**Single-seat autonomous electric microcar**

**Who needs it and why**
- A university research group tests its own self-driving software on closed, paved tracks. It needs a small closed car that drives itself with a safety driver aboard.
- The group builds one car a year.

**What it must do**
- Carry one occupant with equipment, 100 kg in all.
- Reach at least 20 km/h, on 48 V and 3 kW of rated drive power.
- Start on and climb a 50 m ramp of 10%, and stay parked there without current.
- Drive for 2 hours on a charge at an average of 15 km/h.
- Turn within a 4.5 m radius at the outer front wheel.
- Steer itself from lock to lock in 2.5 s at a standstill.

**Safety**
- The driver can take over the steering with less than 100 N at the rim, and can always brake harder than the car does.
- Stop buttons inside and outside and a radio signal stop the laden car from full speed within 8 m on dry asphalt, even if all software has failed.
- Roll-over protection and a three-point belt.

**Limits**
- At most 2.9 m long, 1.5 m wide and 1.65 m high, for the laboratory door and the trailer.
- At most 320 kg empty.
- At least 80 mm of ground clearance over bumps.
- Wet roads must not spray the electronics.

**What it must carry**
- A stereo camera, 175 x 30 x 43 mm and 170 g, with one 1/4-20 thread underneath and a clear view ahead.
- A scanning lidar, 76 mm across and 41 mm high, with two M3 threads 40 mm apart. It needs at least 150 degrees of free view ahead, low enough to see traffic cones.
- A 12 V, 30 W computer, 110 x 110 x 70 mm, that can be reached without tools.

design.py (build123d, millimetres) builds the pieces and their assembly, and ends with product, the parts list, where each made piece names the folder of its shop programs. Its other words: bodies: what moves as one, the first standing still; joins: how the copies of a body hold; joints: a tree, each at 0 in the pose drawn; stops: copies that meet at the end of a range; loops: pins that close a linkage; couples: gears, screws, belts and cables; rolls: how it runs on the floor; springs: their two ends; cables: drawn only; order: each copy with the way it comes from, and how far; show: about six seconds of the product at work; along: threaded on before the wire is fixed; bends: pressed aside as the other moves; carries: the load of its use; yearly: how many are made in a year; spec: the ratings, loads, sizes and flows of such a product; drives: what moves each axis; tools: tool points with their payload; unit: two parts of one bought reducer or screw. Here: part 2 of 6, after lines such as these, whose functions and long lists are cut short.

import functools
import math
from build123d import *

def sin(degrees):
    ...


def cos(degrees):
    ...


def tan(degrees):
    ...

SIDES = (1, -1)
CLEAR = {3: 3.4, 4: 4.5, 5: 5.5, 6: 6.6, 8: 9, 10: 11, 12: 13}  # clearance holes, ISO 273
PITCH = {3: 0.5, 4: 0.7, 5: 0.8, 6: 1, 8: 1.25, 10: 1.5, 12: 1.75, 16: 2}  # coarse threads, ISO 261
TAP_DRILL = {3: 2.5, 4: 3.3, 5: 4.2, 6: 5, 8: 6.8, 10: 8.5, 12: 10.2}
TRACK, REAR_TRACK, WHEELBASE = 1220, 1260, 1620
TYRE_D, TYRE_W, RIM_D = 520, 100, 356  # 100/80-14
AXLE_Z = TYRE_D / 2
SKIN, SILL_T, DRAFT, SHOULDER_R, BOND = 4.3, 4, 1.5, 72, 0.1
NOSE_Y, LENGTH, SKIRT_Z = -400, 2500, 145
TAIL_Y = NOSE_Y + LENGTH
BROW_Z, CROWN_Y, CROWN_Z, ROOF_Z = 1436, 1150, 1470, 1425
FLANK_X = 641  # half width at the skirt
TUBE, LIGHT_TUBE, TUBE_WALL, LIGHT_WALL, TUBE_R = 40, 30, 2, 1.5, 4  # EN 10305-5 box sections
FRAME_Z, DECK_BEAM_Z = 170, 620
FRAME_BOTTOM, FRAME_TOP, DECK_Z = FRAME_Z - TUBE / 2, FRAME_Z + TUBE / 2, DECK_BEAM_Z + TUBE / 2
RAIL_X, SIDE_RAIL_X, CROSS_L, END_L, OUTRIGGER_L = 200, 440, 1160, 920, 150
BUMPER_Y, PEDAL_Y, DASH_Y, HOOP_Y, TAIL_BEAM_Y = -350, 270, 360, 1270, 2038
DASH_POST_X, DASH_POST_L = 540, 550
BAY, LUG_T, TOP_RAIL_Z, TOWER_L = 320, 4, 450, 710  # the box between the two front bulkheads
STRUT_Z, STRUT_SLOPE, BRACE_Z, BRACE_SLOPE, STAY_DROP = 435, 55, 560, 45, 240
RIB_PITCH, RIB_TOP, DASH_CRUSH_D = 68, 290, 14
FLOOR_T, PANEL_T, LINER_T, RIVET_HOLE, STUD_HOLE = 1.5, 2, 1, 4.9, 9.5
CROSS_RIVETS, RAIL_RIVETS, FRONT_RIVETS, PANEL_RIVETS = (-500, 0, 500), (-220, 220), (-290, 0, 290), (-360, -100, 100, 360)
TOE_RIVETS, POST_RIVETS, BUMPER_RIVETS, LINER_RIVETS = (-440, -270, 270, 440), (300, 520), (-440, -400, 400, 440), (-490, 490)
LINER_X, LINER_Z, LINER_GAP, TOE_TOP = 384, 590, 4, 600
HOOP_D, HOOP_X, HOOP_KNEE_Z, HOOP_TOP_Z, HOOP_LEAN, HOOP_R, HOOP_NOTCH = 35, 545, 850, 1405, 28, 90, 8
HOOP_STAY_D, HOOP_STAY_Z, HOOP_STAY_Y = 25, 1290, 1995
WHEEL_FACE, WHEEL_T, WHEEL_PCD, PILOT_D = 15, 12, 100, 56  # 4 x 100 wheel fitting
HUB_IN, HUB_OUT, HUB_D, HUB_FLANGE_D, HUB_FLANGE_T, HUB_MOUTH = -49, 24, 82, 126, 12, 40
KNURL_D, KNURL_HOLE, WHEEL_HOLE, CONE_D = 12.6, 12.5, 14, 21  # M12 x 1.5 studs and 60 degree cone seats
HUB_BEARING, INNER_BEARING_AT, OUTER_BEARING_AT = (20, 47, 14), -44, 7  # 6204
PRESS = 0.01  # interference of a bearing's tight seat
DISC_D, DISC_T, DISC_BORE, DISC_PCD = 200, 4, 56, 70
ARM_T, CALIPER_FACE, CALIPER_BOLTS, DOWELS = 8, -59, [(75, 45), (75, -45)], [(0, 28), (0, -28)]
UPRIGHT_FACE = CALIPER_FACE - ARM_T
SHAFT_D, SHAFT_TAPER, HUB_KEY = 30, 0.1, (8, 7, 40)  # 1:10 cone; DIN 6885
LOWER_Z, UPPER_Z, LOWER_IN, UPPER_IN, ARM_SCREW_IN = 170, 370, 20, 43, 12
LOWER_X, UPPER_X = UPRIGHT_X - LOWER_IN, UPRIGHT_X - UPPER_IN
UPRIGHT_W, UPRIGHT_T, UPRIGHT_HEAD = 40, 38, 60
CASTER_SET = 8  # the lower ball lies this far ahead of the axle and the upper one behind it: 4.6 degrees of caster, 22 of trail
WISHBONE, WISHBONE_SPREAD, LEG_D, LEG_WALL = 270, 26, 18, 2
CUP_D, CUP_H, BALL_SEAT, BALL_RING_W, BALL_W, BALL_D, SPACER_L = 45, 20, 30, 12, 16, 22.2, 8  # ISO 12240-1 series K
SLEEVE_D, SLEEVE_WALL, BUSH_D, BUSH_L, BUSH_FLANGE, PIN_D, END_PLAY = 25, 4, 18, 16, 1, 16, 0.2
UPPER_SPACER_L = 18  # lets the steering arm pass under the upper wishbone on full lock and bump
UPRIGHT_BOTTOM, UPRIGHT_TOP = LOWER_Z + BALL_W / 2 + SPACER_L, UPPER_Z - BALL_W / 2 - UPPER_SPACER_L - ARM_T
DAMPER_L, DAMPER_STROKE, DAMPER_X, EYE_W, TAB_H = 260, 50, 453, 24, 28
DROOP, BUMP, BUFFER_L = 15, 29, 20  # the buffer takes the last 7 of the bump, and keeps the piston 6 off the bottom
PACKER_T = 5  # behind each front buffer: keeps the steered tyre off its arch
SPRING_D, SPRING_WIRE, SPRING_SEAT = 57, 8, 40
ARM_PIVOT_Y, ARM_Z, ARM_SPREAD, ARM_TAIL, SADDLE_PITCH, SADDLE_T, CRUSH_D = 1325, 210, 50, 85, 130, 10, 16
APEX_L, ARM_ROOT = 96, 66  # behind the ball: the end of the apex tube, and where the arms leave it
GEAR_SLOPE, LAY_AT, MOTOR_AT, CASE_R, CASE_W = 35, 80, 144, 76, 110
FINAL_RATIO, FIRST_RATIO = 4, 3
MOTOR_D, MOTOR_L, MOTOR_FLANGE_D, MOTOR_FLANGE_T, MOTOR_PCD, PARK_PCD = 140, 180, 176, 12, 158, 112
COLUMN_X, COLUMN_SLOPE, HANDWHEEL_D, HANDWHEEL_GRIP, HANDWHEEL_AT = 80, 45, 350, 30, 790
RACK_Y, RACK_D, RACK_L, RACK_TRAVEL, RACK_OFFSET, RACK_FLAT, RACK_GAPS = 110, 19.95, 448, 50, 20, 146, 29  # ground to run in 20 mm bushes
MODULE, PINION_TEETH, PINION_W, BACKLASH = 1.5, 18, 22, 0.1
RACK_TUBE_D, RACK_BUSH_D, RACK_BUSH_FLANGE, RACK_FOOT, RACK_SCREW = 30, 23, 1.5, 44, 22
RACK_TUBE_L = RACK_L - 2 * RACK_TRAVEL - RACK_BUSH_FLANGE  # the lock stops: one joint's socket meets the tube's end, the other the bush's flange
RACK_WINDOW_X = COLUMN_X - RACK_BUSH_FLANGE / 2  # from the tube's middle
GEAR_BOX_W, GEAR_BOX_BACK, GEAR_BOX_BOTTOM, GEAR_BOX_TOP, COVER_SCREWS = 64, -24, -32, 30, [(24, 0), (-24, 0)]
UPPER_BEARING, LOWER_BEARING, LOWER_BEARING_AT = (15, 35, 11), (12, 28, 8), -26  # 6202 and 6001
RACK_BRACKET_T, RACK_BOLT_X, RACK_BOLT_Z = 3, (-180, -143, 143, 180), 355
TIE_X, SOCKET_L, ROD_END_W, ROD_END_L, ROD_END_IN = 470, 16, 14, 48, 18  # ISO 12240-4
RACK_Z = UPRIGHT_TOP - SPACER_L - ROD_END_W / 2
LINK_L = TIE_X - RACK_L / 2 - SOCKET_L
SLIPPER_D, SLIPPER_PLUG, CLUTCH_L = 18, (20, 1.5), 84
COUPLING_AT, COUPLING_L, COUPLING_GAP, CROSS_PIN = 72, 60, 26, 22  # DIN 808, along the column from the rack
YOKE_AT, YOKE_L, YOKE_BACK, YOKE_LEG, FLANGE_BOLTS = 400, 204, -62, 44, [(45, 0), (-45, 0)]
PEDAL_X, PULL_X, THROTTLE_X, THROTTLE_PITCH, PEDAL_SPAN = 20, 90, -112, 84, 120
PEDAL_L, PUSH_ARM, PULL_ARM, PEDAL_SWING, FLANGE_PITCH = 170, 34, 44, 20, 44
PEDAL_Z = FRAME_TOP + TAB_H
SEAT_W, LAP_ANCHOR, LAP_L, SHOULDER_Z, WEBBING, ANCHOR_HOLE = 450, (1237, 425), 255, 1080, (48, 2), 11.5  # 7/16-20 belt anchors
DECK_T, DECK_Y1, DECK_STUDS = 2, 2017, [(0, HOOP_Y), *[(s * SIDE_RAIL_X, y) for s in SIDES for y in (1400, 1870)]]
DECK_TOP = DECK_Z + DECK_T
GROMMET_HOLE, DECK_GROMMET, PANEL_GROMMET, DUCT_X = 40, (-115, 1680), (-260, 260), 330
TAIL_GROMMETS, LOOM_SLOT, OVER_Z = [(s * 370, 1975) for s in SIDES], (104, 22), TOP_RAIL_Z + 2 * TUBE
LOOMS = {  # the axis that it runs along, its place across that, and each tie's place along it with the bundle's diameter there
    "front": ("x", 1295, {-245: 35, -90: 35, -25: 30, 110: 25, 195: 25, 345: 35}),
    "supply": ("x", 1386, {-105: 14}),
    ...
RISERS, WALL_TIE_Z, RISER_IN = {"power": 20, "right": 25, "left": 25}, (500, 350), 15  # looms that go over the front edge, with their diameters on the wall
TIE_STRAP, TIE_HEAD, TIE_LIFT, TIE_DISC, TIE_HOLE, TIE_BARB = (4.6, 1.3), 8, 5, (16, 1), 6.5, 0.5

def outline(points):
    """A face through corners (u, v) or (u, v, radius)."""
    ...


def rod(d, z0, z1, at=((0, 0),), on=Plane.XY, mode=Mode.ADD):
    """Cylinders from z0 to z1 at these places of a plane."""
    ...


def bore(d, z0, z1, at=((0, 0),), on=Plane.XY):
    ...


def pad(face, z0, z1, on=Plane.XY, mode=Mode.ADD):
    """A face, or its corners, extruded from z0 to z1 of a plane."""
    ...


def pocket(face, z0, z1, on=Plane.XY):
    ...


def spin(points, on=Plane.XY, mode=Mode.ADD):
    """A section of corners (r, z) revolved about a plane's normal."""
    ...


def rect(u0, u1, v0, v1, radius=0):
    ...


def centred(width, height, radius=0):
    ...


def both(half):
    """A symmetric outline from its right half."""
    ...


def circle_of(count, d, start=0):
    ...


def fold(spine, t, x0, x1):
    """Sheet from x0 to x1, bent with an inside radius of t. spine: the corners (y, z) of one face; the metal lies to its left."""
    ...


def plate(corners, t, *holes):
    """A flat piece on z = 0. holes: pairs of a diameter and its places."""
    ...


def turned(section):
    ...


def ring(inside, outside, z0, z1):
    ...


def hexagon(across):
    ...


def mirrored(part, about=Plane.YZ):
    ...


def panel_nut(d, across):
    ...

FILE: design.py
def make_panel_nut():
    return panel_nut(22, 28)


# ======== Frame

COLUMN = Plane((COLUMN_X, RACK_Y - RACK_OFFSET * sin(COLUMN_SLOPE), RACK_Z + RACK_OFFSET * cos(COLUMN_SLOPE)), (1, 0, 0), (0, cos(COLUMN_SLOPE), sin(COLUMN_SLOPE)))
DASH_BAR_V = YOKE_BACK - LIGHT_TUBE / 2
DASH_BAR_AT = (DASH_Y - COLUMN.origin.Y - DASH_BAR_V * sin(COLUMN_SLOPE)) / cos(COLUMN_SLOPE)
YOKE_BOLTS, DASHBOARD_BOLTS = (-38, 38), (-540, -260)  # across, from the column
PIVOTS = [(LOWER_X - WISHBONE, LOWER_Z), (UPPER_X - WISHBONE, UPPER_Z)]
PUSH_AT, PULL_AT = (PEDAL_X, PEDAL_Z + PUSH_ARM), (PULL_X, PEDAL_Z + PULL_ARM)
FRONT_RAIL_Y, FLOOR_RAIL_Y = (BUMPER_Y + DASH_Y) / 2, (DASH_Y + HOOP_Y) / 2
FLOOR_RIVETS = ([(x, y) for x in CROSS_RIVETS for y in (DASH_Y, HOOP_Y)] + [(s * RAIL_X, FRONT_RAIL_Y + y) for s in SIDES for y in FRONT_RIVETS]
                + [(s * x, FLOOR_RAIL_Y + y) for s in SIDES for x in (RAIL_X, SIDE_RAIL_X) for y in RAIL_RIVETS])
WALL_RIVETS = [(x, z) for x in PANEL_RIVETS for z in (FRAME_Z, DECK_BEAM_Z)]
POST_HOLES = [z - FRAME_TOP - DASH_POST_L / 2 for z in POST_RIVETS]


def box_section(x0, x1, width=TUBE, height=TUBE, wall=TUBE_WALL):
    pad(centred(width, height, TUBE_R), x0, x1, Plane.YZ)
    pocket(centred(width - 2 * wall, height - 2 * wall, TUBE_R - wall), x0, x1, Plane.YZ)


def beam(length, below=(), behind=(), wall=TUBE_WALL):
    """A length of box tube about its middle, with rivet holes in its lower and rear walls."""
    with BuildPart() as tube:
        box_section(-length / 2, length / 2, wall=wall)
        for places, on in ((below, Plane.XY), (behind, Plane.XZ)):
            if places:
                bore(RIVET_HOLE, -TUBE, 0, [(x, 0) for x in places], on)
    return tube.part


def make_front_cross_member():
    return beam(CROSS_L, CROSS_RIVETS, TOE_RIVETS)


def make_rear_cross_member():
    return beam(CROSS_L, CROSS_RIVETS, PANEL_RIVETS + LINER_RIVETS)


def make_floor_rail():
    return beam(HOOP_Y - DASH_Y - TUBE, RAIL_RIVETS)


def make_front_rail():
    return beam(DASH_Y - BUMPER_Y - TUBE, FRONT_RIVETS)


def make_end_member():
    return beam(END_L, behind=BUMPER_RIVETS, wall=LIGHT_WALL)


def make_outrigger():
    return beam(OUTRIGGER_L, wall=LIGHT_WALL)


def make_pedal_beam():
    return beam(2 * RAIL_X - TUBE)


def make_top_rail():
    return beam(BAY, wall=LIGHT_WALL)


def make_tower_beam():
    return beam(TOWER_L)


def make_dash_post():
    return beam(DASH_POST_L, behind=POST_HOLES)


def make_rear_post():
    return beam(DECK_BEAM_Z - FRAME_Z - TUBE)


def make_rear_rail():
    return beam(TAIL_BEAM_Y - HOOP_Y - TUBE, wall=LIGHT_WALL)


def make_deck_beam():
    return beam(2 * SIDE_RAIL_X - TUBE, wall=LIGHT_WALL)


def make_hoop_beam():
    with BuildPart() as tube:
        add(beam(2 * (HOOP_X - HOOP_D / 2 + HOOP_NOTCH), behind=PANEL_RIVETS + LINER_RIVETS))
        bore(HOOP_D, -TUBE, TUBE, [(s * HOOP_X, 0) for s in SIDES])
    return tube.part


def make_dash_bar():
    with BuildPart() as tube:
        box_section(TUBE / 2 - DASH_POST_X, DASH_POST_X - TUBE / 2, LIGHT_TUBE, LIGHT_TUBE)
        bore(DASH_CRUSH_D, -TUBE, TUBE, [(COLUMN_X + x, 0) for x in YOKE_BOLTS + DASHBOARD_BOLTS])
    return tube.part


def make_dash_crush_tube():
    return ring(CLEAR[8], DASH_CRUSH_D, 0, LIGHT_TUBE)


def diagonal(rise, slope):
    """A light tube that starts on a level face at x = 0 and ends on an upright one."""
    length = rise / sin(slope)
    with BuildPart() as tube:
        box_section(-TUBE, length + TUBE, LIGHT_TUBE, LIGHT_TUBE, LIGHT_WALL)
        split(bisect_by=Plane((0, 0, 0), z_dir=(sin(slope), 0, cos(slope))))
        split(bisect_by=Plane((length, 0, 0), z_dir=(-cos(slope), 0, sin(slope))))
    return tube.part


def make_front_strut():
    return diagonal(STRUT_Z - FRAME_TOP, STRUT_SLOPE)


def make_rear_brace():
    return diagonal(BRACE_Z - FRAME_TOP, BRACE_SLOPE)


def make_rear_stay():
    return diagonal(STAY_DROP, BRACE_SLOPE)


HOOP_CORNERS = both([(HOOP_X, 0), (HOOP_X, HOOP_KNEE_Z - FRAME_TOP), (HOOP_X - (HOOP_TOP_Z - HOOP_KNEE_Z) * tan(HOOP_LEAN), HOOP_TOP_Z - FRAME_TOP)])


def make_roll_hoop():
    with BuildPart() as hoop:
        with BuildLine(Plane.XZ):
            FilletPolyline(*HOOP_CORNERS, radius=HOOP_R)
        with BuildSketch(), Locations((HOOP_X, 0)):
            Circle(HOOP_D / 2)
            Circle(HOOP_D / 2 - TUBE_WALL, mode=Mode.SUBTRACT)
        sweep()
    return hoop.part


def hoop_leg(s, z):
    """A place on one of the hoop's leaning legs: x runs up it."""
    return Plane((s * (HOOP_X - (z - HOOP_KNEE_Z) * tan(HOOP_LEAN)), HOOP_Y, z), (-s * sin(HOOP_LEAN), 0, cos(HOOP_LEAN)), (0, -1, 0))


def hoop_stay_line(s):
    """A back stay's place, with x from its foot on the rear rail to the hoop; and the hoop's axis as seen from there."""
    foot, leg = Vector(s * SIDE_RAIL_X, HOOP_STAY_Y, DECK_Z), hoop_leg(s, HOOP_STAY_Z)
    along = (leg.origin - foot).normalized()
    place = Plane(foot, along, Vector(0, 0, 1) - along * along.Z)
    return place, Plane(place.to_local_coords(leg.origin), z_dir=place.to_local_coords(foot + leg.x_dir))


def hoop_stay(s):
    """With both stays the hoop bears 13 kN fore or aft at its top, 3.5 times the laden car's weight."""
    place, hoop = hoop_stay_line(s)
    with BuildPart() as stay:
        rod(HOOP_STAY_D, -TUBE, hoop.origin.X, on=Plane.YZ)
        bore(HOOP_STAY_D - 2 * LIGHT_WALL, -TUBE, hoop.origin.X, on=Plane.YZ)
        split(bisect_by=Plane((0, 0, 0), z_dir=(place.x_dir.Z, 0, place.z_dir.Z)))
        bore(HOOP_D, -TUBE, TUBE, on=hoop)
    return stay.part


def make_left_hoop_stay():
    return hoop_stay(1)


def make_right_hoop_stay():
    return hoop_stay(-1)


def make_belt_post():
    """Stands between the rear cross member and the hoop beam; 11 kN on its end of the lap belt gives 235 MPa."""
    front, rear, top = HOOP_Y - TUBE / 2 + TUBE_R, HOOP_Y + TUBE / 2 - TUBE_R, DECK_BEAM_Z - TUBE / 2
    return plate([(front, FRAME_TOP), (rear, FRAME_TOP), (rear, top), (front, top), (LAP_ANCHOR[0] - 24, LAP_ANCHOR[1], 40)], LUG_T, (ANCHOR_HOLE, [LAP_ANCHOR]))


def make_belt_tab():
    return plate(both([(28, 0), (17, TAB_H + 18, 15)]), LUG_T, (ANCHOR_HOLE, [(0, TAB_H)]))


BULKHEAD_TOP, COLUMN_WINDOW = TOP_RAIL_Z + TUBE / 2 + 6, (120, RACK_Z - 20)


def bulkhead(window_x, window_bottom):
    """Carries the four wishbone pins; y is the height above the road."""
    (lower_x, lower_z), (upper_x, upper_z) = PIVOTS
    inner, outer, top = RAIL_X - TUBE / 2 - 0.1, RAIL_X + TUBE / 2 + 0.1, BULKHEAD_TOP
    pad(both([(inner, FRAME_BOTTOM + 2), (inner, FRAME_TOP), (outer, FRAME_TOP), (outer, FRAME_BOTTOM + 2), (lower_x + 20, FRAME_BOTTOM + 2, 12),
              (upper_x + 22, upper_z, 40), (outer + 8, top, 8)]), 0, LUG_T)
    pocket(rect(-window_x, window_x, window_bottom, top - 40, 16), 0, LUG_T)
    bore(10.3, 0, LUG_T, [(s * x, z) for x, z in PIVOTS for s in SIDES])


def make_front_bulkhead():
    with BuildPart() as wall:
        bulkhead(170, FRAME_TOP + 10)
    return wall.part


def make_pedal_bulkhead():
    with BuildPart() as wall:
        bulkhead(*COLUMN_WINDOW)
        bore(CLEAR[6], 0, LUG_T, [(x, RACK_BOLT_Z) for x in RACK_BOLT_X] + [(x + s * FLANGE_PITCH / 2, z) for x, z in (PUSH_AT, PULL_AT) for s in SIDES])
        bore(24, 0, LUG_T, [PUSH_AT, PULL_AT])
    return wall.part


def make_pedal_rib():
    """Ties the bulkhead to the pedal beam beside the master cylinder, which a full 1 kN on the pedal loads with 5 kN."""
    front, rear = BAY / 2 + LUG_T, PEDAL_Y - TUBE / 2
    return plate([(front, FRAME_BOTTOM + TUBE_R), (rear, FRAME_BOTTOM + TUBE_R), (rear, FRAME_TOP - TUBE_R), (front + 14, RIB_TOP, 6), (front, RIB_TOP)], LUG_T)


def make_tab():
    return plate(both([(16, 0), (16, TAB_H + 16, 15)]), LUG_T, (10.3, [(0, TAB_H)]))


def make_arm_lug():
    front = HOOP_Y - 12 - ARM_PIVOT_Y
    return plate([(front, -16, 3), (16, -16, 14), (16, 16, 14), (front + 30, 44, 10), (front, 44, 3)], LUG_T, (10.3, [(0, 0)]))


def make_pivot_lug():
    """Sits over the rear edge of the rear cross member; its origin lies on the axle's ball."""
    face, top = HOOP_Y + TUBE / 2 - ARM_PIVOT_Y, FRAME_TOP - ARM_Z
    return plate([(face, top), (face, top - TUBE + TUBE_R), (18, -14, 14), (18, 18, 16), (face - 24, 18, 10), (face - TUBE + TUBE_R, top)], LUG_T, (12.3, [(0, 0)]))


def liner_x(z):
    """How far out the floor and the liners reach, just inside the skin."""
    return round(FLANK_X - (z - SKIRT_Z) * tan(DRAFT) - SKIN - LINER_GAP)


def make_floor():
    front, wide = RAIL_X + TUBE / 2, liner_x(FRAME_BOTTOM)
    return plate(both([(front, BUMPER_Y - TUBE / 2, 5), (front, DASH_Y - TUBE / 2, 20), (wide, DASH_Y - TUBE / 2, 5), (wide, HOOP_Y + TUBE / 2, 5)]), FLOOR_T, (RIVET_HOLE, FLOOR_RIVETS))


def riser_x(x):
    """A loom comes down the rear wall a little further in than it lay on the deck, clear of the rear post."""
    return x - math.copysign(RISER_IN, x)


PANEL_FOOT = FRAME_BOTTOM + 2
WALL_TIES = [(riser_x(LOOMS[loom][1]), z, 0, bundle) for loom, bundle in RISERS.items() for z in WALL_TIE_Z]  # place, turn and bundle


def make_rear_wall():
    half, notch = SIDE_RAIL_X - TUBE / 2 - 6, 26
    return plate(both([(notch, ARM_Z + 20, 3), (notch, PANEL_FOOT, 3), (half, PANEL_FOOT, 5), (half, DECK_Z - 2, 5)]), LINER_T, (RIVET_HOLE, WALL_RIVETS), (GROMMET_HOLE, [PANEL_GROMMET]),
                 (TIE_HOLE, [tie[:2] for tie in WALL_TIES]))


# ======== Wheel housings

TOE_FACE, TOE_FRONT, WELL_X = DASH_Y - TUBE / 2, BAY / 2 + LUG_T + LINER_T, RAIL_X + TUBE / 2 + 0.5
TOE_SPINE = both([(liner_x(PANEL_FOOT), TOE_FACE), (WELL_X, TOE_FACE), (WELL_X, TOE_FRONT)])
TOE_HOLES = [(FRAME_Z, x) for x in TOE_RIVETS] + [(z, s * DASH_POST_X) for z in POST_RIVETS for s in SIDES]
LINER_SCREWS, RESERVOIR_AT = [(410, 400), (590, 400)], (445, 500)
RESERVOIR_EARS, FEED_HOLES = [(s * 46, 0) for s in SIDES], [(110, 390), (110, 404)]


def make_toe_board():
    """Closes the footwell and the cabin's front against both wheels. x runs up, y to the left and z astern."""
    with BuildPart() as board:
        fold(TOE_SPINE, LINER_T, PANEL_FOOT, TOE_TOP)
        pocket(rect(0, BULKHEAD_TOP - 8, -FLANK_X, FLANK_X), 0, TOE_FRONT + 3)
        for s in SIDES:
            pocket([(PANEL_FOOT, s * liner_x(PANEL_FOOT)), (TOE_TOP, s * liner_x(TOE_TOP)), (TOE_TOP, s * FLANK_X), (PANEL_FOOT, s * FLANK_X)], 0, TOE_FACE)
            pocket(centred(*LOOM_SLOT[::-1], 8), 0, TOE_FACE, Plane((OVER_Z, s * DUCT_X, 0)))
        screws = [(z, s * x) for x, z in LINER_SCREWS for s in SIDES] + [(RESERVOIR_AT[1], RESERVOIR_AT[0] + u) for u, _ in RESERVOIR_EARS]
        bore(RIVET_HOLE, TOE_FACE - LINER_T, TOE_FACE, TOE_HOLES)
        bore(CLEAR[5], TOE_FACE - LINER_T, TOE_FACE, screws)
    return board.part


def make_column_boot():
    """Closes the pedal bulkhead's window round the column and the two feed hoses."""
    (half, bottom), z = COLUMN_WINDOW, COLUMN.origin.Z + (TOE_FRONT - COLUMN.origin.Y) * tan(COLUMN_SLOPE)
    with BuildPart() as boot:
        pad(rect(-half - 12, half + 12, bottom - 9, BULKHEAD_TOP - 26, 10), 0, PANEL_T)
        pocket(slot(52, 36), 0, PANEL_T, Plane((-COLUMN_X, z, 0), (0, 1, 0), (0, 0, 1)))
        bore(8, 0, PANEL_T, [(-x, z) for x, z in FEED_HOLES])
    return boot.part


BUMPER_FACE, LINER_KNEE_Z = BUMPER_Y + TUBE / 2, 360
FRONT_LINER_SPINE = [(BUMPER_FACE + LINER_T, PANEL_FOOT), (BUMPER_FACE + LINER_T, LINER_KNEE_Z), (-170, LINER_Z), (170, LINER_Z),
                     (TOE_FACE - 2 * LINER_T, LINER_SCREWS[0][1] + 30), (TOE_FACE - 2 * LINER_T, LINER_SCREWS[0][1] - 15)]


@functools.cache
def make_left_front_liner():
    """Arches over the wheel from the bumper to the toe board, narrower where the cheek sweeps in."""
    wide = liner_x(LINER_Z) - 9
    with BuildPart() as liner:
        fold(FRONT_LINER_SPINE, LINER_T, LINER_X, wide)
        pocket([(wide - 5, 0), (wide, 0), (wide, LINER_Z - 60), (wide - 5, LINER_KNEE_Z + 10)], 0, -NOSE_Y, Plane.XZ)
        bore(RIVET_HOLE, -BUMPER_FACE - LINER_T, -BUMPER_FACE, [(x, FRAME_Z) for x in BUMPER_RIVETS if x > 0], Plane.XZ)
        bore(CLEAR[5], -TOE_FACE, 2 * LINER_T - TOE_FACE, LINER_SCREWS, Plane.XZ)
    return liner.part


def make_right_front_liner():
    return mirrored(make_left_front_liner())


WALL_FACE = HOOP_Y + TUBE / 2 + LINER_T
REAR_LINER_SPINE = [(WALL_FACE, PANEL_FOOT), (WALL_FACE, DECK_TOP), (TAIL_BEAM_Y + TUBE, DECK_TOP)]


@functools.cache
def make_left_rear_liner():
    """Carries the rear wall and the deck on to the skin, ahead of the wheel and over it."""
    lap, inner, wide, end = SIDE_RAIL_X - 16, SIDE_RAIL_X + TUBE / 2 + 6, liner_x(DECK_TOP), REAR_LINER_SPINE[-1][0]
    studs = [p for p in DECK_STUDS if p[0] > 0]
    with BuildPart() as liner:
        fold(REAR_LINER_SPINE, LINER_T, inner, FLANK_X)
        pocket([(liner_x(PANEL_FOOT), PANEL_FOOT), (FLANK_X, PANEL_FOOT), (FLANK_X, ROOF_Z), (wide, ROOF_Z), (wide, DECK_BEAM_Z)], -TAIL_Y, 0, Plane.XZ)
        fillet(liner.edges().filter_by(Axis.Z).group_by(Axis.Y)[-1].sort_by(Axis.X)[-1], SHOULDER_R)
        pad([(inner, WALL_FACE + 10), (inner, studs[-1][1] + 50), (lap, studs[-1][1] + 50, 6), (lap, WALL_FACE + 10, 6)], DECK_TOP, DECK_TOP + LINER_T)
        bore(STUD_HOLE, DECK_TOP, DECK_TOP + LINER_T, studs)
        bore(RIVET_HOLE, -WALL_FACE, LINER_T - WALL_FACE, [(LINER_RIVETS[1], z) for z in (FRAME_Z, DECK_BEAM_Z)], Plane.XZ)
    return liner.part


def make_right_rear_liner():
    return mirrored(make_left_rear_liner())


# ======== Suspension

def sleeve(span):
    """A pivot tube along z, reamed after welding for a flanged bush at each end, that runs between faces span apart."""
    half = (span - END_PLAY) / 2 - BUSH_FLANGE
    with BuildPart() as tube:
        rod(SLEEVE_D, -half, half)
        bore(SLEEVE_D - 2 * SLEEVE_WALL, -half, half)
        for s in SIDES:
            bore(BUSH_D, s * half, s * (half - BUSH_L - 4))
    return tube.part


def make_wishbone_sleeve():
    return sleeve(BAY - 2 * CASTER_SET)


def make_pedal_sleeve():
    return sleeve(PEDAL_SPAN)


def tapped_hole(size, depth, on, at=((0, 0),)):
    """Blind threads that go down from a plane, with the tap drill three pitches deeper."""
    bore(size, -depth, 0, at, on)
    bore(TAP_DRILL[size], -depth - 3 * PITCH[size], 0, at, on)


def tapped_bar(d, length, size, depth):
    """A bar along z about its middle, chamfered and tapped at both ends."""
    with BuildPart() as bar:
        rod(d, -length / 2, length / 2)
        chamfer(bar.edges().filter_by(GeomType.CIRCLE), 0.5)
        for s in SIDES:
            tapped_hole(size, depth, Plane((0, 0, s * length / 2), z_dir=(0, 0, s)))
    return bar.part


END_THREAD = 22


def make_wishbone_pin():
    return tapped_bar(PIN_D, BAY, 10, END_THREAD)


def make_pedal_pin():
    return tapped_bar(PIN_D, PEDAL_SPAN, 10, END_THREAD)


def spacer(inside, outside, length):
    with BuildPart() as tube:
        rod(outside, 0, length)
        chamfer(tube.edges().filter_by(GeomType.CIRCLE), 0.5)
        bore(inside, 0, length)
    return tube.part


def make_caster_spacer():
    return spacer(PIN_D + 0.5, 24, 2 * CASTER_SET)


def make_link_spacer():
    return spacer(10.1, 14, (TUBE - ROD_END_W) / 2)


def make_ball_spacer(length=SPACER_L):
    return spacer(12.1, 18, length)


def make_upper_ball_spacer():
    return make_ball_spacer(UPPER_SPACER_L)


def make_rod_end_spacer():
    return spacer(10.1, 14, SPACER_L)


def make_wishbone_leg():
    """From the ball cup at the origin to the pivot tube, with a fish mouth for each."""
    with BuildPart() as leg:
        rod(LEG_D, 0, WISHBONE / cos(WISHBONE_SPREAD), on=Plane.YZ)
        bore(LEG_D - 2 * LEG_WALL, 0, 2 * WISHBONE, on=Plane.YZ)
        bore(CUP_D, -LEG_D, LEG_D)
        bore(SLEEVE_D, -TUBE, TUBE, on=Plane((WISHBONE / cos(WISHBONE_SPREAD), 0, 0), z_dir=(sin(WISHBONE_SPREAD), cos(WISHBONE_SPREAD), 0)))
    return leg.part


CUP_LIP_D, CUP_SEAT, CUP_GROOVE = 26, BALL_SEAT - 2 * PRESS, (31.4, 1.3)  # N7; DIN 472


def make_ball_cup():
    with BuildPart() as cup:
        rod(CUP_D, -CUP_H / 2, CUP_H / 2)
        bore(CUP_LIP_D, 0, CUP_H / 2)
        bore(CUP_SEAT, -CUP_H / 2, BALL_RING_W / 2)
        chamfer(cup.edges().group_by(Axis.Z)[0], 0.5)
        bore(CUP_GROOVE[0], -BALL_RING_W / 2 - CUP_GROOVE[1], -BALL_RING_W / 2)
    return cup.part


def make_ball_race():
    with BuildPart() as race:
        rod(BALL_SEAT, -BALL_RING_W / 2, BALL_RING_W / 2)
        Sphere(BALL_D / 2 + 0.04, mode=Mode.SUBTRACT)
    return race.part


def joint_ball(d, width, hole):
    with BuildPart() as ball:
        Sphere(d / 2)
        Box(d, d, width, mode=Mode.INTERSECT)
        bore(hole, -d, d)
    return ball.part


def make_ball():
    return joint_ball(BALL_D, BALL_W, 12)


def circlip(groove, width, t):
    with BuildPart() as clip:
        rod(groove, 0, t)
        bore(groove - 2 * width, 0, t)
        pocket(rect(0, groove, -3, 3), 0, t)
    return clip.part


def make_cup_circlip():
    return circlip(CUP_GROOVE[0], 3, 1.2)


def make_wishbone_gusset():
    """Lies on both legs, with its middle under the damper."""
    def edge(x):
        return (LOWER_X - DAMPER_X - x) * tan(WISHBONE_SPREAD) + 5, x, 3
    return plate([(x, y, r) for y, x, r in both([edge(-34), edge(26)])], LUG_T)


PISTON_AT = 110


def damper_eye(z):
    rod(BALL_SEAT, -BALL_RING_W / 2, BALL_RING_W / 2, [(0, z)], Plane.YZ)
    with Locations((0, 0, z)):
        Sphere(BALL_D / 2 + 0.04, rotation=(0, 90, 0), mode=Mode.SUBTRACT)


def make_damper_ball():
    """The ball of an eye's spherical bearing, with its two sleeves."""
    with BuildPart() as ball:
        Sphere(BALL_D / 2)
        rod(15, -EYE_W / 2, EYE_W / 2)
        bore(10.1, -EYE_W, EYE_W)
    return ball.part


def make_bump_rubber():
    return turned([(6, -BUFFER_L), (13, -BUFFER_L), (17, -BUFFER_L / 2), (17, 0), (6, 0)])


def make_bump_packer():
    return ring(12, 34, -PACKER_T, 0)


def make_damper_body():
    floor = PISTON_AT - 6 + DROOP - DAMPER_STROKE
    with BuildPart() as body:
        spin([(0, 12), (9, 12), (9, 26), (16, 28), (16, SPRING_SEAT - 6), (30, SPRING_SEAT - 6), (30, SPRING_SEAT), (20, SPRING_SEAT), (20, SPRING_SEAT + 8), (17, SPRING_SEAT + 10),
              (17, 170), (6.05, 170), (6.05, PISTON_AT + 6 + DROOP), (13, PISTON_AT + 6 + DROOP), (13, floor), (0, floor)])
        damper_eye(0)
    return body.part


def make_damper_rod():
    seat = DAMPER_L - SPRING_SEAT
    with BuildPart() as piston:
        spin([(0, PISTON_AT - 6), (12.95, PISTON_AT - 6), (12.95, PISTON_AT + 6), (6, PISTON_AT + 6), (6, seat - 8), (20, seat - 8), (20, seat), (30, seat), (30, seat + 5),
              (9, seat + 12), (9, DAMPER_L - 12), (0, DAMPER_L - 12)])
        damper_eye(DAMPER_L)
    return piston.part


def make_damper_spring():
    length, r = DAMPER_L - 2 * SPRING_SEAT, (SPRING_D - SPRING_WIRE) / 2
    with BuildPart() as spring:
        with BuildLine():
            coil = Helix(length / 10, length, r)
        with BuildSketch(Plane(coil @ 0, z_dir=coil % 0)):
            Circle(SPRING_WIRE / 2)
        sweep(is_frenet=True)
        pad(centred(2 * SPRING_D, 2 * SPRING_D), 0, length, mode=Mode.INTERSECT)  # ground ends
    return spring.part


UPRIGHT_LOW, UPRIGHT_HIGH, DOWEL_DEPTH = UPRIGHT_BOTTOM - AXLE_Z, UPRIGHT_TOP - AXLE_Z, 14
UPRIGHT_OUTLINE = [(0, UPRIGHT_LOW, 3), (0, UPRIGHT_HIGH, 3), (-UPRIGHT_HEAD, UPRIGHT_HIGH, 3), (-UPRIGHT_HEAD, 36, 6), (-UPRIGHT_T, 24, 10), (-UPRIGHT_T, UPRIGHT_LOW, 3)]

UPRIGHT_THREADS = [(12, 25, -LOWER_IN, -CASTER_SET, UPRIGHT_LOW), (12, 26, -UPPER_IN, CASTER_SET, UPRIGHT_HIGH), (10, 20, -ARM_SCREW_IN, 0, UPRIGHT_HIGH)]  # size, depth, x, y, z


@functools.cache
def make_upright():
    """Its origin lies on the wheel's axis, in the outer face."""
    with BuildPart() as upright:
        pad(UPRIGHT_OUTLINE, -UPRIGHT_W / 2, UPRIGHT_W / 2, Plane.XZ)
        bore(HUB_BEARING[0], -UPRIGHT_T, 0, on=Plane.YZ)
        bore(8, -DOWEL_DEPTH, 0, DOWELS, Plane.YZ)
        bore(7.8, -DOWEL_DEPTH - 1, 0, DOWELS, Plane.YZ)
        for size, depth, x, y, z in UPRIGHT_THREADS:
            tapped_hole(size, depth, Plane((x, y, z), z_dir=(0, 0, z)))
    return upright.part


def make_right_upright():
    return mirrored(make_upright(), Plane.XZ)


def make_steering_arm():
    x, screw_x = TIE_X - UPPER_X, UPPER_IN - ARM_SCREW_IN
    return plate([(-18, -19, 12), (screw_x + 14, -19, 8), (screw_x + 14, 18, 10), (x + 15, RACK_Y - 16, 40), (x + 15, RACK_Y + 15, 14), (x - 15, RACK_Y + 15, 14), (x - 15, RACK_Y - 14, 30)],
                 ARM_T, (12.2, [(0, CASTER_SET)]), (10.2, [(screw_x, 0), (x, RACK_Y)]))


# The rear axle's two arms meet in one ball at the car's middle, so that it can roll as well as rise; a radius link keeps it square.
ARM_REACH = (WHEELBASE - ARM_PIVOT_Y - ARM_ROOT) / cos(ARM_SPREAD)
SADDLE_BOLTS = [(ARM_REACH + s * SADDLE_PITCH / 2, 0) for s in SIDES]


def arm_line(s):
    """x runs along a trailing arm, from the side of the apex tube to the axle."""
    return Plane((s * CUP_H / 2, ARM_PIVOT_Y + ARM_ROOT, ARM_Z), (s * sin(ARM_SPREAD), cos(ARM_SPREAD), 0), (0, 0, 1))


def make_trailing_arm():
    with BuildPart() as arm:
        box_section(-TUBE, ARM_REACH + ARM_TAIL, LIGHT_TUBE)
        split(bisect_by=Plane((0, 0, 0), z_dir=(sin(ARM_SPREAD), -cos(ARM_SPREAD), 0)))
        bore(CRUSH_D, -TUBE, TUBE, SADDLE_BOLTS)
    return arm.part


def make_apex_tube():
    """With a fish mouth for the ball cup at its origin."""
    with BuildPart() as tube:
        box_section(11, APEX_L, CUP_H)
        bore(CUP_D, -TUBE, TUBE, on=Plane.XZ)
    return tube.part


def make_crush_tube():
    return ring(CLEAR[10], CRUSH_D, 0, TUBE)


# ======== Hubs, brakes and wheels: z runs outward from the tyre's middle, x forward

WHEEL_BOLTS, DISC_SCREWS, DISC_THREAD = circle_of(4, WHEEL_PCD, 45), circle_of(4, DISC_PCD), (6, 14)
SPIGOT_D, HUB_PILOT_D = DISC_BORE - 0.2, PILOT_D - 0.1
CALIPER_FORK = [(x, y, r) for y, x, r in both([(42, -18, 10), (57, 62, 20), (57, 88, 10), (33, 88, 5), (33, 64, 4)])]
SPINDLE_THREAD, COLLAR_D, RELIEF, HUB_WASHER_T = 27, 28, (13, 4.15), 4
SPINDLE_IN, SPINDLE_OUT = UPRIGHT_FACE - UPRIGHT_T + 2, OUTER_BEARING_AT + HUB_BEARING[2] - 1
HUB_SEAT = HUB_BEARING[1] - 0.03  # P6, for C3 bearings put into the warmed hub: tight up to 75 C


def make_spindle():
    with BuildPart() as spindle:
        rod(HUB_BEARING[0], SPINDLE_IN, SPINDLE_OUT)
        chamfer(spindle.edges().filter_by(GeomType.CIRCLE), 0.5)
        rod(COLLAR_D, CALIPER_FACE, INNER_BEARING_AT)
        for s, shoulder in ((1, SPINDLE_OUT), (-1, SPINDLE_IN)):
            spin([(r, shoulder + s * z) for r, z in [(0, 0), (RELIEF[0] / 2, 0), (RELIEF[0] / 2, RELIEF[1]), (8, RELIEF[1]), (8, SPINDLE_THREAD - 1.5), (6.5, SPINDLE_THREAD), (0, SPINDLE_THREAD)]])
    return spindle.part


def hub_blank():
    """What the front and rear hubs share: disc spigot, barrel, wheel flange and pilot."""
    seat, back, spigot, pilot = HUB_IN + DISC_T, WHEEL_FACE - HUB_FLANGE_T, SPIGOT_D / 2, HUB_PILOT_D / 2
    spin([(0, HUB_IN), (spigot - 0.5, HUB_IN), (spigot, HUB_IN + 0.5), (spigot, seat), (HUB_D / 2, seat), (HUB_D / 2, back), (HUB_FLANGE_D / 2, back),
          (HUB_FLANGE_D / 2, WHEEL_FACE), (pilot, WHEEL_FACE), (pilot, HUB_OUT - 1), (pilot - 1, HUB_OUT), (0, HUB_OUT)])
    bore(KNURL_HOLE, back, WHEEL_FACE, WHEEL_BOLTS)


def lead_in(d, z, way=1):
    spin([(0, z), (d / 2 + 0.5, z), (d / 2, z + way * 0.5), (0, z + way * 0.5)], mode=Mode.SUBTRACT)


def make_front_hub():
    """Each bearing goes in from its own end, up to the shoulder between them."""
    with BuildPart() as hub:
        hub_blank()
        tapped_hole(*DISC_THREAD, Plane((0, 0, HUB_IN + DISC_T), (1, 0, 0), (0, 0, -1)), DISC_SCREWS)
        bore(HUB_MOUTH, HUB_IN, HUB_OUT)
        bore(HUB_SEAT, HUB_IN, INNER_BEARING_AT + HUB_BEARING[2])
        bore(HUB_SEAT, OUTER_BEARING_AT, HUB_OUT)
        lead_in(HUB_SEAT, HUB_IN)
        lead_in(HUB_SEAT, HUB_OUT, -1)
    return hub.part


HUB_KEY_X, HUB_KEY_Z, TAPER_START = 9.5, -18, HUB_IN - 2
KEYWAY_TO = HUB_KEY_X + HUB_KEY[1] + 0.3
HUB_WAIST, HUB_WINDOWS = (46, HUB_IN + DISC_T + 10, WHEEL_FACE - HUB_FLANGE_T), (25, circle_of(4, 88))


def taper_r(z):
    return (SHAFT_D - (z - TAPER_START) * SHAFT_TAPER) / 2


def make_rear_hub():
    """Steel, drawn onto the shaft's cone: 30 kN from the nut holds 280 Nm by friction alone, and the key backs it up."""
    waist, z0, z1 = HUB_WAIST
    with BuildPart() as hub:
        hub_blank()
        spin(rect(waist / 2, HUB_D, z0, z1), mode=Mode.SUBTRACT)
        spin([(0, HUB_IN), (taper_r(HUB_IN), HUB_IN), (taper_r(WHEEL_FACE), WHEEL_FACE), (0, WHEEL_FACE)], mode=Mode.SUBTRACT)
        bore(HUB_MOUTH, WHEEL_FACE, HUB_OUT)
        lead_in(2 * taper_r(HUB_IN + 0.5), HUB_IN)
        pocket(rect(0, KEYWAY_TO, -HUB_KEY[0] / 2, HUB_KEY[0] / 2), HUB_IN, WHEEL_FACE)
        bore(DISC_THREAD[0], HUB_IN + DISC_T, z0, DISC_SCREWS)
        bore(HUB_WINDOWS[0], z1, WHEEL_FACE, HUB_WINDOWS[1])
    return hub.part


WHEEL_STUD_L, WHEEL_NUT = 40, (-5, 11)


def make_wheel_stud():
    return turned([(0, -4), (8.5, -4), (8.5, 0), (KNURL_D / 2, 0), (KNURL_D / 2, 9), (6, 10), (6, WHEEL_STUD_L - 1), (5, WHEEL_STUD_L), (0, WHEEL_STUD_L)])


def cone_seat(depth, mode=Mode.ADD, on=Plane.XY):
    spin([(0, 0), (CONE_D / 2, 0), (CONE_D / 2 - depth * tan(30), -depth), (0, -depth)], on, mode)


def make_wheel_nut():
    with BuildPart() as nut:
        cone_seat(-WHEEL_NUT[0])
        pad(hexagon(19), 0, WHEEL_NUT[1])
        bore(12, *WHEEL_NUT)
    return nut.part


def make_bearing_spacer():
    return spacer(20.5, COLLAR_D, OUTER_BEARING_AT - INNER_BEARING_AT - HUB_BEARING[2])


def make_hub_washer():
    """Bears on the whole face of the inner ring, and keeps the nut off the thread's relief."""
    return ring(16.5, COLLAR_D, 0, HUB_WASHER_T)


def make_cone_washer():
    """Spans the small end of the rear hub's cone."""
    return ring(16.5, HUB_MOUTH - 2, 0, HUB_WASHER_T)


def make_brake_disc():
    with BuildPart() as disc:
        rod(DISC_D, 0, DISC_T)
        bore(DISC_BORE, 0, DISC_T)
        bore(6.4, 0, DISC_T, DISC_SCREWS)
        bore(28, 0, DISC_T, circle_of(8, 112, 22.5))
        bore(7, 0, DISC_T, circle_of(12, 160) + circle_of(12, 180, 15))
    return disc.part


def make_caliper_plate():
    return plate(CALIPER_FORK, ARM_T, (HUB_BEARING[0] + 0.3, [(0, 0)]), (8.1, DOWELS), (8.4, CALIPER_BOLTS))


FRONT_PISTON, REAR_PISTON = 30, 20


def make_caliper(piston=FRONT_PISTON):
    middle = HUB_IN + DISC_T / 2
    with BuildPart() as caliper:
        pad(rect(68, 122, -piston / 2 - 16, piston / 2 + 16, 12), middle - 22, middle + 22)
        rod(piston + 8, middle - 27, middle + 27, [(88, 0)])
        pad(rect(65, 86, -55, 55, 9), CALIPER_FACE, HUB_IN - 1.5)
        bore(DISC_D + 5, HUB_IN - 0.15, HUB_IN + DISC_T + 0.15)
        bore(8, CALIPER_FACE, HUB_IN, CALIPER_BOLTS)
    return caliper.part


def make_rear_caliper():
    return make_caliper(REAR_PISTON)


RIM_W = 70


def make_tyre():
    r, w = TYRE_D / 2, TYRE_W / 2
    with BuildPart() as tyre:
        spin([(v, u, k) for u, v, k in both([(RIM_W / 2, RIM_D / 2, 0), (RIM_W / 2, RIM_D / 2 + 12, 0), (w + 2, r - 48, 40), (w - 5, r - 6, 14), (16, r, 100)])])
        for z in (-27, -10, 10, 27):
            spin(rect(r - 7, r + 1, z - 2, z + 2), mode=Mode.SUBTRACT)
        with PolarLocations(r - 6, 48, 3.75), Locations((0, 0, w - 6), (0, 0, 6 - w)):  # shoulder sipes
            Box(16, 4, 18, mode=Mode.SUBTRACT)
    return tyre.part


def make_rim():
    r, w, face = RIM_D / 2, RIM_W / 2, WHEEL_FACE + WHEEL_T
    with BuildPart() as rim:
        spin([(PILOT_D / 2, WHEEL_FACE), (70, WHEEL_FACE), (r - 30, WHEEL_FACE + 4), (r - 12, 0), (r - 6, -w - 5), (r + 11, -w - 5), (r + 11, -w), (r, -w), (r, w), (r + 11, w), (r + 11, w + 6, 3),
              (r - 6, w + 5), (r - 16, face + 4), (70, face), (34, face), (30, 50, 5), (0, 50), (0, 48), (24, 48), (PILOT_D / 2, face)])
        window = outline([(74, -12, 8), (r - 26, -44, 10), (r - 18, 0, 60), (r - 26, 44, 10), (74, 12, 8)])
        for k in range(8):
            pocket(window, -w, w + 10, Plane.XY.rotated((0, 0, 45 * k + 22.5)))
        bore(WHEEL_HOLE, WHEEL_FACE, face, WHEEL_BOLTS)
        for u, v in WHEEL_BOLTS:
            cone_seat(8, Mode.SUBTRACT, Plane((u, v, face)))
    return rim.part


# ======== Rear axle: z runs along it to the left, x toward the motor

AXLE = Plane((0, WHEELBASE, AXLE_Z), (0, -cos(GEAR_SLOPE), sin(GEAR_SLOPE)), (1, 0, 0))
REAR_EYE_Z = DECK_BEAM_Z - TUBE / 2 - TAB_H - DAMPER_L
AXLE_BEARING, AXLE_SEAL_W = (SHAFT_D, 55, 13), 7  # 6006
MOTOR_BOLTS, PARK_SCREWS = circle_of(4, MOTOR_PCD, 45), circle_of(3, PARK_PCD)


def splined(d, z0, z1, mode=Mode.ADD):
    """A shaft end with six splines."""
    rod(d - 3, z0, z1, mode=mode)
    with Locations((0, 0, (z0 + z1) / 2)), PolarLocations(0, 3):
        Box(d, 3.5, z1 - z0, mode=mode)


def make_axle_housing():
    half, end = CASE_W / 2, REAR_TRACK / 2 + CALIPER_FACE
    level = Plane.XY.rotated((0, 0, GEAR_SLOPE))  # x forward, y down
    eye, link = AXLE_Z - REAR_EYE_Z, (WHEELBASE - ARM_PIVOT_Y - LINK_L, AXLE_Z - ARM_Z)
    with BuildPart() as housing:
        pad(rect(-CASE_R, MOTOR_AT + CASE_R, -CASE_R, CASE_R, CASE_R - 2), -half, half)
        fillet(housing.edges().group_by(Axis.Z)[0], 6)
        pad(rect(-CASE_R - 8, MOTOR_AT + CASE_R + 8, -CASE_R - 8, CASE_R + 8, CASE_R + 6), -6, 6)
        rod(MOTOR_FLANGE_D, half - 16, half, [(MOTOR_AT, 0)])
        rod(50, -end, end)
        for s in SIDES:
            x = s * SIDE_RAIL_X
            rod(68, s * (end - 40), s * end)
            pad(CALIPER_FORK, s * (end - ARM_T), s * end, level)
            bore(8.4, s * (end - ARM_T), s * end, CALIPER_BOLTS, level)
            saddle = Plane(AXLE.location.inverse() * arm_line(s).offset(TUBE / 2).location)
            pad(rect(ARM_REACH - ARM_TAIL, ARM_REACH + ARM_TAIL, -TUBE / 2, TUBE / 2, 8), 0, SADDLE_T, saddle)
            bore(CLEAR[10], 0, SADDLE_T, SADDLE_BOLTS, saddle)
            ear = [s * w - SIDE_RAIL_X for w in (TUBE / 2, TUBE / 2 + LUG_T)]
            pad([(10, -20), (link[0] + 16, link[1] - 12, 12), (link[0] + 16, link[1] + 16, 12), (link[0] - 14, link[1] + 16, 12), (-12, 18)], *ear, level)
            bore(10.3, *ear, [link], level)
            for k in SIDES:
                pad([(16, -15), (16, eye - 16, 15), (-16, eye - 16, 15), (-16, -15)], x + k * EYE_W / 2, x + k * (EYE_W / 2 + LUG_T), level)
            bore(10.3, x - TUBE, x + TUBE, [(0, eye)], level)
            bore(AXLE_BEARING[1], s * (end - AXLE_SEAL_W - AXLE_BEARING[2] - 1), s * end)
        pocket(rect(7 - CASE_R, MOTOR_AT + 40, 7 - CASE_R, CASE_R - 7, CASE_R - 9), 7 - half, half - 7)
        rod(18, half - 20, half, [(MOTOR_AT + u, v) for u, v in MOTOR_BOLTS])
        bore(42.1, -end, end)
        bore(16.1, 3 - half, half - 3, [(LAY_AT, 0), (MOTOR_AT, 0)])
        bore(28.1, 0, half, [(MOTOR_AT, 0)])
        bore(80, half - 3, half, [(MOTOR_AT, 0)])
        bore(8, half - 16, half, [(MOTOR_AT + u, v) for u, v in MOTOR_BOLTS])
    return housing.part


def make_differential():
    """Carrier and crown wheel; the unit's gears are drawn at their pitch circles."""
    r = LAY_AT * FINAL_RATIO / (FINAL_RATIO + 1) - 0.2
    return turned([(SHAFT_D / 2 + 0.05, -60), (21, -60), (21, -47.9), (31, -47.9), (31, -45), (r, -45), (r, -25), (31, -25), (31, 47.9), (21, 47.9), (21, 60), (SHAFT_D / 2 + 0.05, 60)])


def make_lay_shaft():
    small, large = LAY_AT / (FINAL_RATIO + 1) - 0.2, (MOTOR_AT - LAY_AT) * FIRST_RATIO / (FIRST_RATIO + 1) - 0.2
    return turned([(0, -51.9), (8, -51.9), (8, -46), (small, -46), (small, -24), (11, -24), (11, 10), (large, 10), (large, 26), (8, 26), (8, 51.9), (0, 51.9)])


def make_input_shaft():
    r = (MOTOR_AT - LAY_AT) / (FIRST_RATIO + 1) - 0.2
    with BuildPart() as shaft:
        spin([(0, -51.9), (8, -51.9), (8, 8), (r, 8), (r, 47.9), (14, 47.9), (14, 51), (0, 51)])
        splined(19, 28, 51, Mode.SUBTRACT)
    return shaft.part


def key_shape(size, mode=Mode.ADD, x=0, z=0):
    """A parallel key with round ends along z, standing out from x."""
    width, height, length = size
    extrude(Plane((x, 0, z), (0, 0, 1), (1, 0, 0)) * slot(length, width), height, mode=mode)


def slot(length, width):
    with BuildSketch() as sketch:
        SlotOverall(length, width)
    return sketch.sketch.face()


def make_half_shaft():
    inner, seat = 10 - REAR_TRACK / 2, CALIPER_FACE - AXLE_SEAL_W - AXLE_BEARING[2] - 1
    with BuildPart() as shaft:
        spin([(0, inner), (SHAFT_D / 2, inner), (SHAFT_D / 2, seat - 6), (18, seat - 6), (18, seat), (SHAFT_D / 2, seat), (SHAFT_D / 2, TAPER_START),
              (taper_r(WHEEL_FACE - 3), WHEEL_FACE - 3), (11, WHEEL_FACE - 2), (8, WHEEL_FACE - 2), (8, 40), (7, 41), (0, 41)])
        key_shape(HUB_KEY, Mode.SUBTRACT, HUB_KEY_X, HUB_KEY_Z)
    return shaft.part


def make_key(size):
    with BuildPart() as key:
        key_shape(size)
    return key.part


def make_axle_seal():
    return turned([(SHAFT_D / 2, 0), (SHAFT_D / 2 + 3, 0), (SHAFT_D / 2 + 3, 5), (25, 5), (25, 0), (AXLE_BEARING[1] / 2, 0), (AXLE_BEARING[1] / 2, AXLE_SEAL_W), (SHAFT_D / 2 + 1, AXLE_SEAL_W)])


def make_motor_stator():
    with BuildPart() as stator:
        rod(80, -3, 0)
        rod(MOTOR_FLANGE_D, 0, MOTOR_FLANGE_T)
        rod(MOTOR_D - 14, 0, MOTOR_L)
        with Locations((0, 0, MOTOR_L / 2 + 10)), PolarLocations(MOTOR_D / 2 - 5, 20):
            Box(10, 4, MOTOR_L - 40)
        pad(rect(-25, 25, -MOTOR_D / 2 - 18, -50, 4), 60, 120)  # terminal box
        bore(71, 24, MOTOR_L - 24)
        bore(20.1, -3, MOTOR_L)
        bore(CLEAR[8], 0, MOTOR_FLANGE_T, MOTOR_BOLTS)
        bore(6, MOTOR_L - 12, MOTOR_L, PARK_SCREWS)
    return stator.part


def make_motor_rotor():
    with BuildPart() as rotor:
        rod(70, 24.1, MOTOR_L - 24.1)
        rod(20, -4, MOTOR_L)
        splined(19, -26, 0)
        splined(14, MOTOR_L, MOTOR_L + 20)
    return rotor.part


def make_spring_brake():
    with BuildPart() as brake:
        spin([(12, 0), (65, 0), (65, 6), (49, 6), (49, 56, 3), (0, 56), (0, 22), (12, 22), (12, 16), (41, 16), (41, 6), (12, 6)])
        bore(CLEAR[6], 0, 6, PARK_SCREWS)
        pad(rect(45, 130, -7, 7, 4), 36, 42, Plane.XY.rotated((0, 0, 60)))  # hand release
    return brake.part


def make_spring_brake_disc():
    with BuildPart() as disc:
        rod(80, 6.1, 15.9)
        splined(14, 0, 20, Mode.SUBTRACT)
    return disc.part


# ======== Steering: z runs up the column from the rack, y toward the rack

def make_pinion():
    pitch_r = MODULE * PINION_TEETH / 2
    base_r, tip_r, root_r = pitch_r * cos(20), pitch_r + MODULE, pitch_r - 1.25 * MODULE

    def involute(r, s):
        pressure = math.acos(min(base_r / r, 1))
        angle = (math.pi * MODULE / 2 - BACKLASH) / (2 * pitch_r) + tan(20) - math.radians(20) - math.tan(pressure) + pressure
        return r * math.cos(angle), s * r * math.sin(angle)

    radii = [base_r + (tip_r - base_r) * k / 4 for k in range(5)]
    with BuildPart() as pinion:
        with BuildSketch(Plane.XY.offset(-PINION_W / 2)):
            with BuildSketch(mode=Mode.PRIVATE) as tooth:
                with BuildLine():
                    for s in SIDES:
                        Spline([involute(r, s) for r in radii])
                    Polyline(involute(base_r, 1), (0, 0), involute(base_r, -1))
                    ThreePointArc(involute(tip_r, 1), (tip_r, 0), involute(tip_r, -1))
                make_face()
            Circle(root_r)
            with PolarLocations(0, PINION_TEETH):
                add(tooth.sketch)
        extrude(amount=PINION_W)
        spin([(0, LOWER_BEARING_AT), *PINION_TAIL, *PINION_STEM[::-1], (0, PINION_TOP)])
        bore(5, -TUBE, TUBE, [(0, COUPLING_AT - CROSS_PIN)], Plane.XZ)
    return pinion.part


# Radius and height along the pinion's shaft, from each end to the teeth; both journals are k6.
TAIL_R, STEM_R = (LOWER_BEARING[0] + PRESS) / 2, (UPPER_BEARING[0] + PRESS) / 2
PINION_TAIL = [(5.5, LOWER_BEARING_AT), (TAIL_R, LOWER_BEARING_AT + 0.5), (TAIL_R, LOWER_BEARING_AT + LOWER_BEARING[2]), (8, LOWER_BEARING_AT + LOWER_BEARING[2]), (8, -PINION_W / 2 - 1), (9, -PINION_W / 2)]
PINION_TOP = COUPLING_AT - COUPLING_GAP / 2
PINION_STEM = [(7, PINION_TOP), (STEM_R, PINION_TOP - 0.5), (STEM_R, GEAR_BOX_TOP - UPPER_BEARING[2]), (10, GEAR_BOX_TOP - UPPER_BEARING[2]), (10, PINION_W / 2 + 1), (11, PINION_W / 2)]
RACK_PITCH_LINE = RACK_OFFSET - MODULE * PINION_TEETH / 2


def make_rack():
    """Along z, with its teeth toward +x."""
    def gap(x):
        return math.pi * MODULE / 4 + BACKLASH / 2 + x * tan(20), RACK_PITCH_LINE + x
    with BuildPart() as rack:
        add(tapped_bar(RACK_D, RACK_L, 12, END_THREAD))
        pocket(rect(RACK_PITCH_LINE + MODULE, RACK_D, -RACK_D, RACK_D), COLUMN_X - RACK_FLAT / 2, COLUMN_X + RACK_FLAT / 2)
        notch = outline(both([gap(-1.25 * MODULE), gap(2 * MODULE)]))
        with BuildSketch(Plane.ZX), Locations((COLUMN_X, 0)), GridLocations(math.pi * MODULE, 0, RACK_GAPS, 1):
            add(notch)
        extrude(amount=RACK_D, both=True, mode=Mode.SUBTRACT)
    return rack.part


GEAR_ROOM_D, RACK_WINDOW_D, RACK_SEAT_D, RACK_BUSH_L = 31, 33, RACK_TUBE_D + 0.05, 20
RACK_FOOT_FACE = Plane((0, RACK_FOOT, 0), (1, 0, 0), (0, 1, 0))
RACK_FEET, FOOT_THREAD, COVER_THREAD = [(0, RACK_SCREW), (0, -RACK_SCREW)], (6, 15), (5, 12)
HOUSING_OUTLINE = both([(GEAR_BOX_W / 2, GEAR_BOX_BACK, 14), (GEAR_BOX_W / 2, RACK_FOOT, 2)])
HOUSING_BORES = [(UPPER_BEARING[1] - PRESS, GEAR_BOX_TOP - UPPER_BEARING[2]), (GEAR_ROOM_D, LOWER_BEARING_AT + LOWER_BEARING[2]),
                 (LOWER_BEARING[1] - PRESS, LOWER_BEARING_AT), (LOWER_BEARING[1] - 4, LOWER_BEARING_AT - 2)]  # diameter and floor


def make_rack_tube():
    with BuildPart() as tube:
        rod(RACK_TUBE_D, -RACK_TUBE_L / 2, RACK_TUBE_L / 2, on=Plane.YZ)
        bore(RACK_TUBE_D - 2 * SLEEVE_WALL, -RACK_L, RACK_L, on=Plane.YZ)
        bore(RACK_BUSH_D, -RACK_TUBE_L / 2, RACK_BUSH_L + 4 - RACK_TUBE_L / 2, on=Plane.YZ)
        bore(SLIPPER_D + 0.03, 0, RACK_TUBE_D, [(0, RACK_WINDOW_X)], Plane.ZX)
        bore(RACK_WINDOW_D, -TUBE, TUBE, [(RACK_WINDOW_X, -RACK_OFFSET)])  # window for the pinion
    return tube.part


def make_pinion_housing():
    with BuildPart() as housing:
        pad(HOUSING_OUTLINE, GEAR_BOX_BOTTOM, GEAR_BOX_TOP)
        for d, floor in HOUSING_BORES:
            bore(d, floor, GEAR_BOX_TOP)
        bore(RACK_SEAT_D, -GEAR_BOX_W, GEAR_BOX_W, [(RACK_OFFSET, 0)], Plane.YZ)
        bore(SLIPPER_PLUG[0], RACK_OFFSET, RACK_FOOT, on=Plane.ZX)
        tapped_hole(*COVER_THREAD, Plane.XY.offset(GEAR_BOX_TOP), COVER_SCREWS)
        tapped_hole(*FOOT_THREAD, RACK_FOOT_FACE, RACK_FEET)
    return housing.part


SLIPPER_FOOT, PLUG_L = 4.5, RACK_FOOT - RACK_OFFSET - RACK_TUBE_D / 2
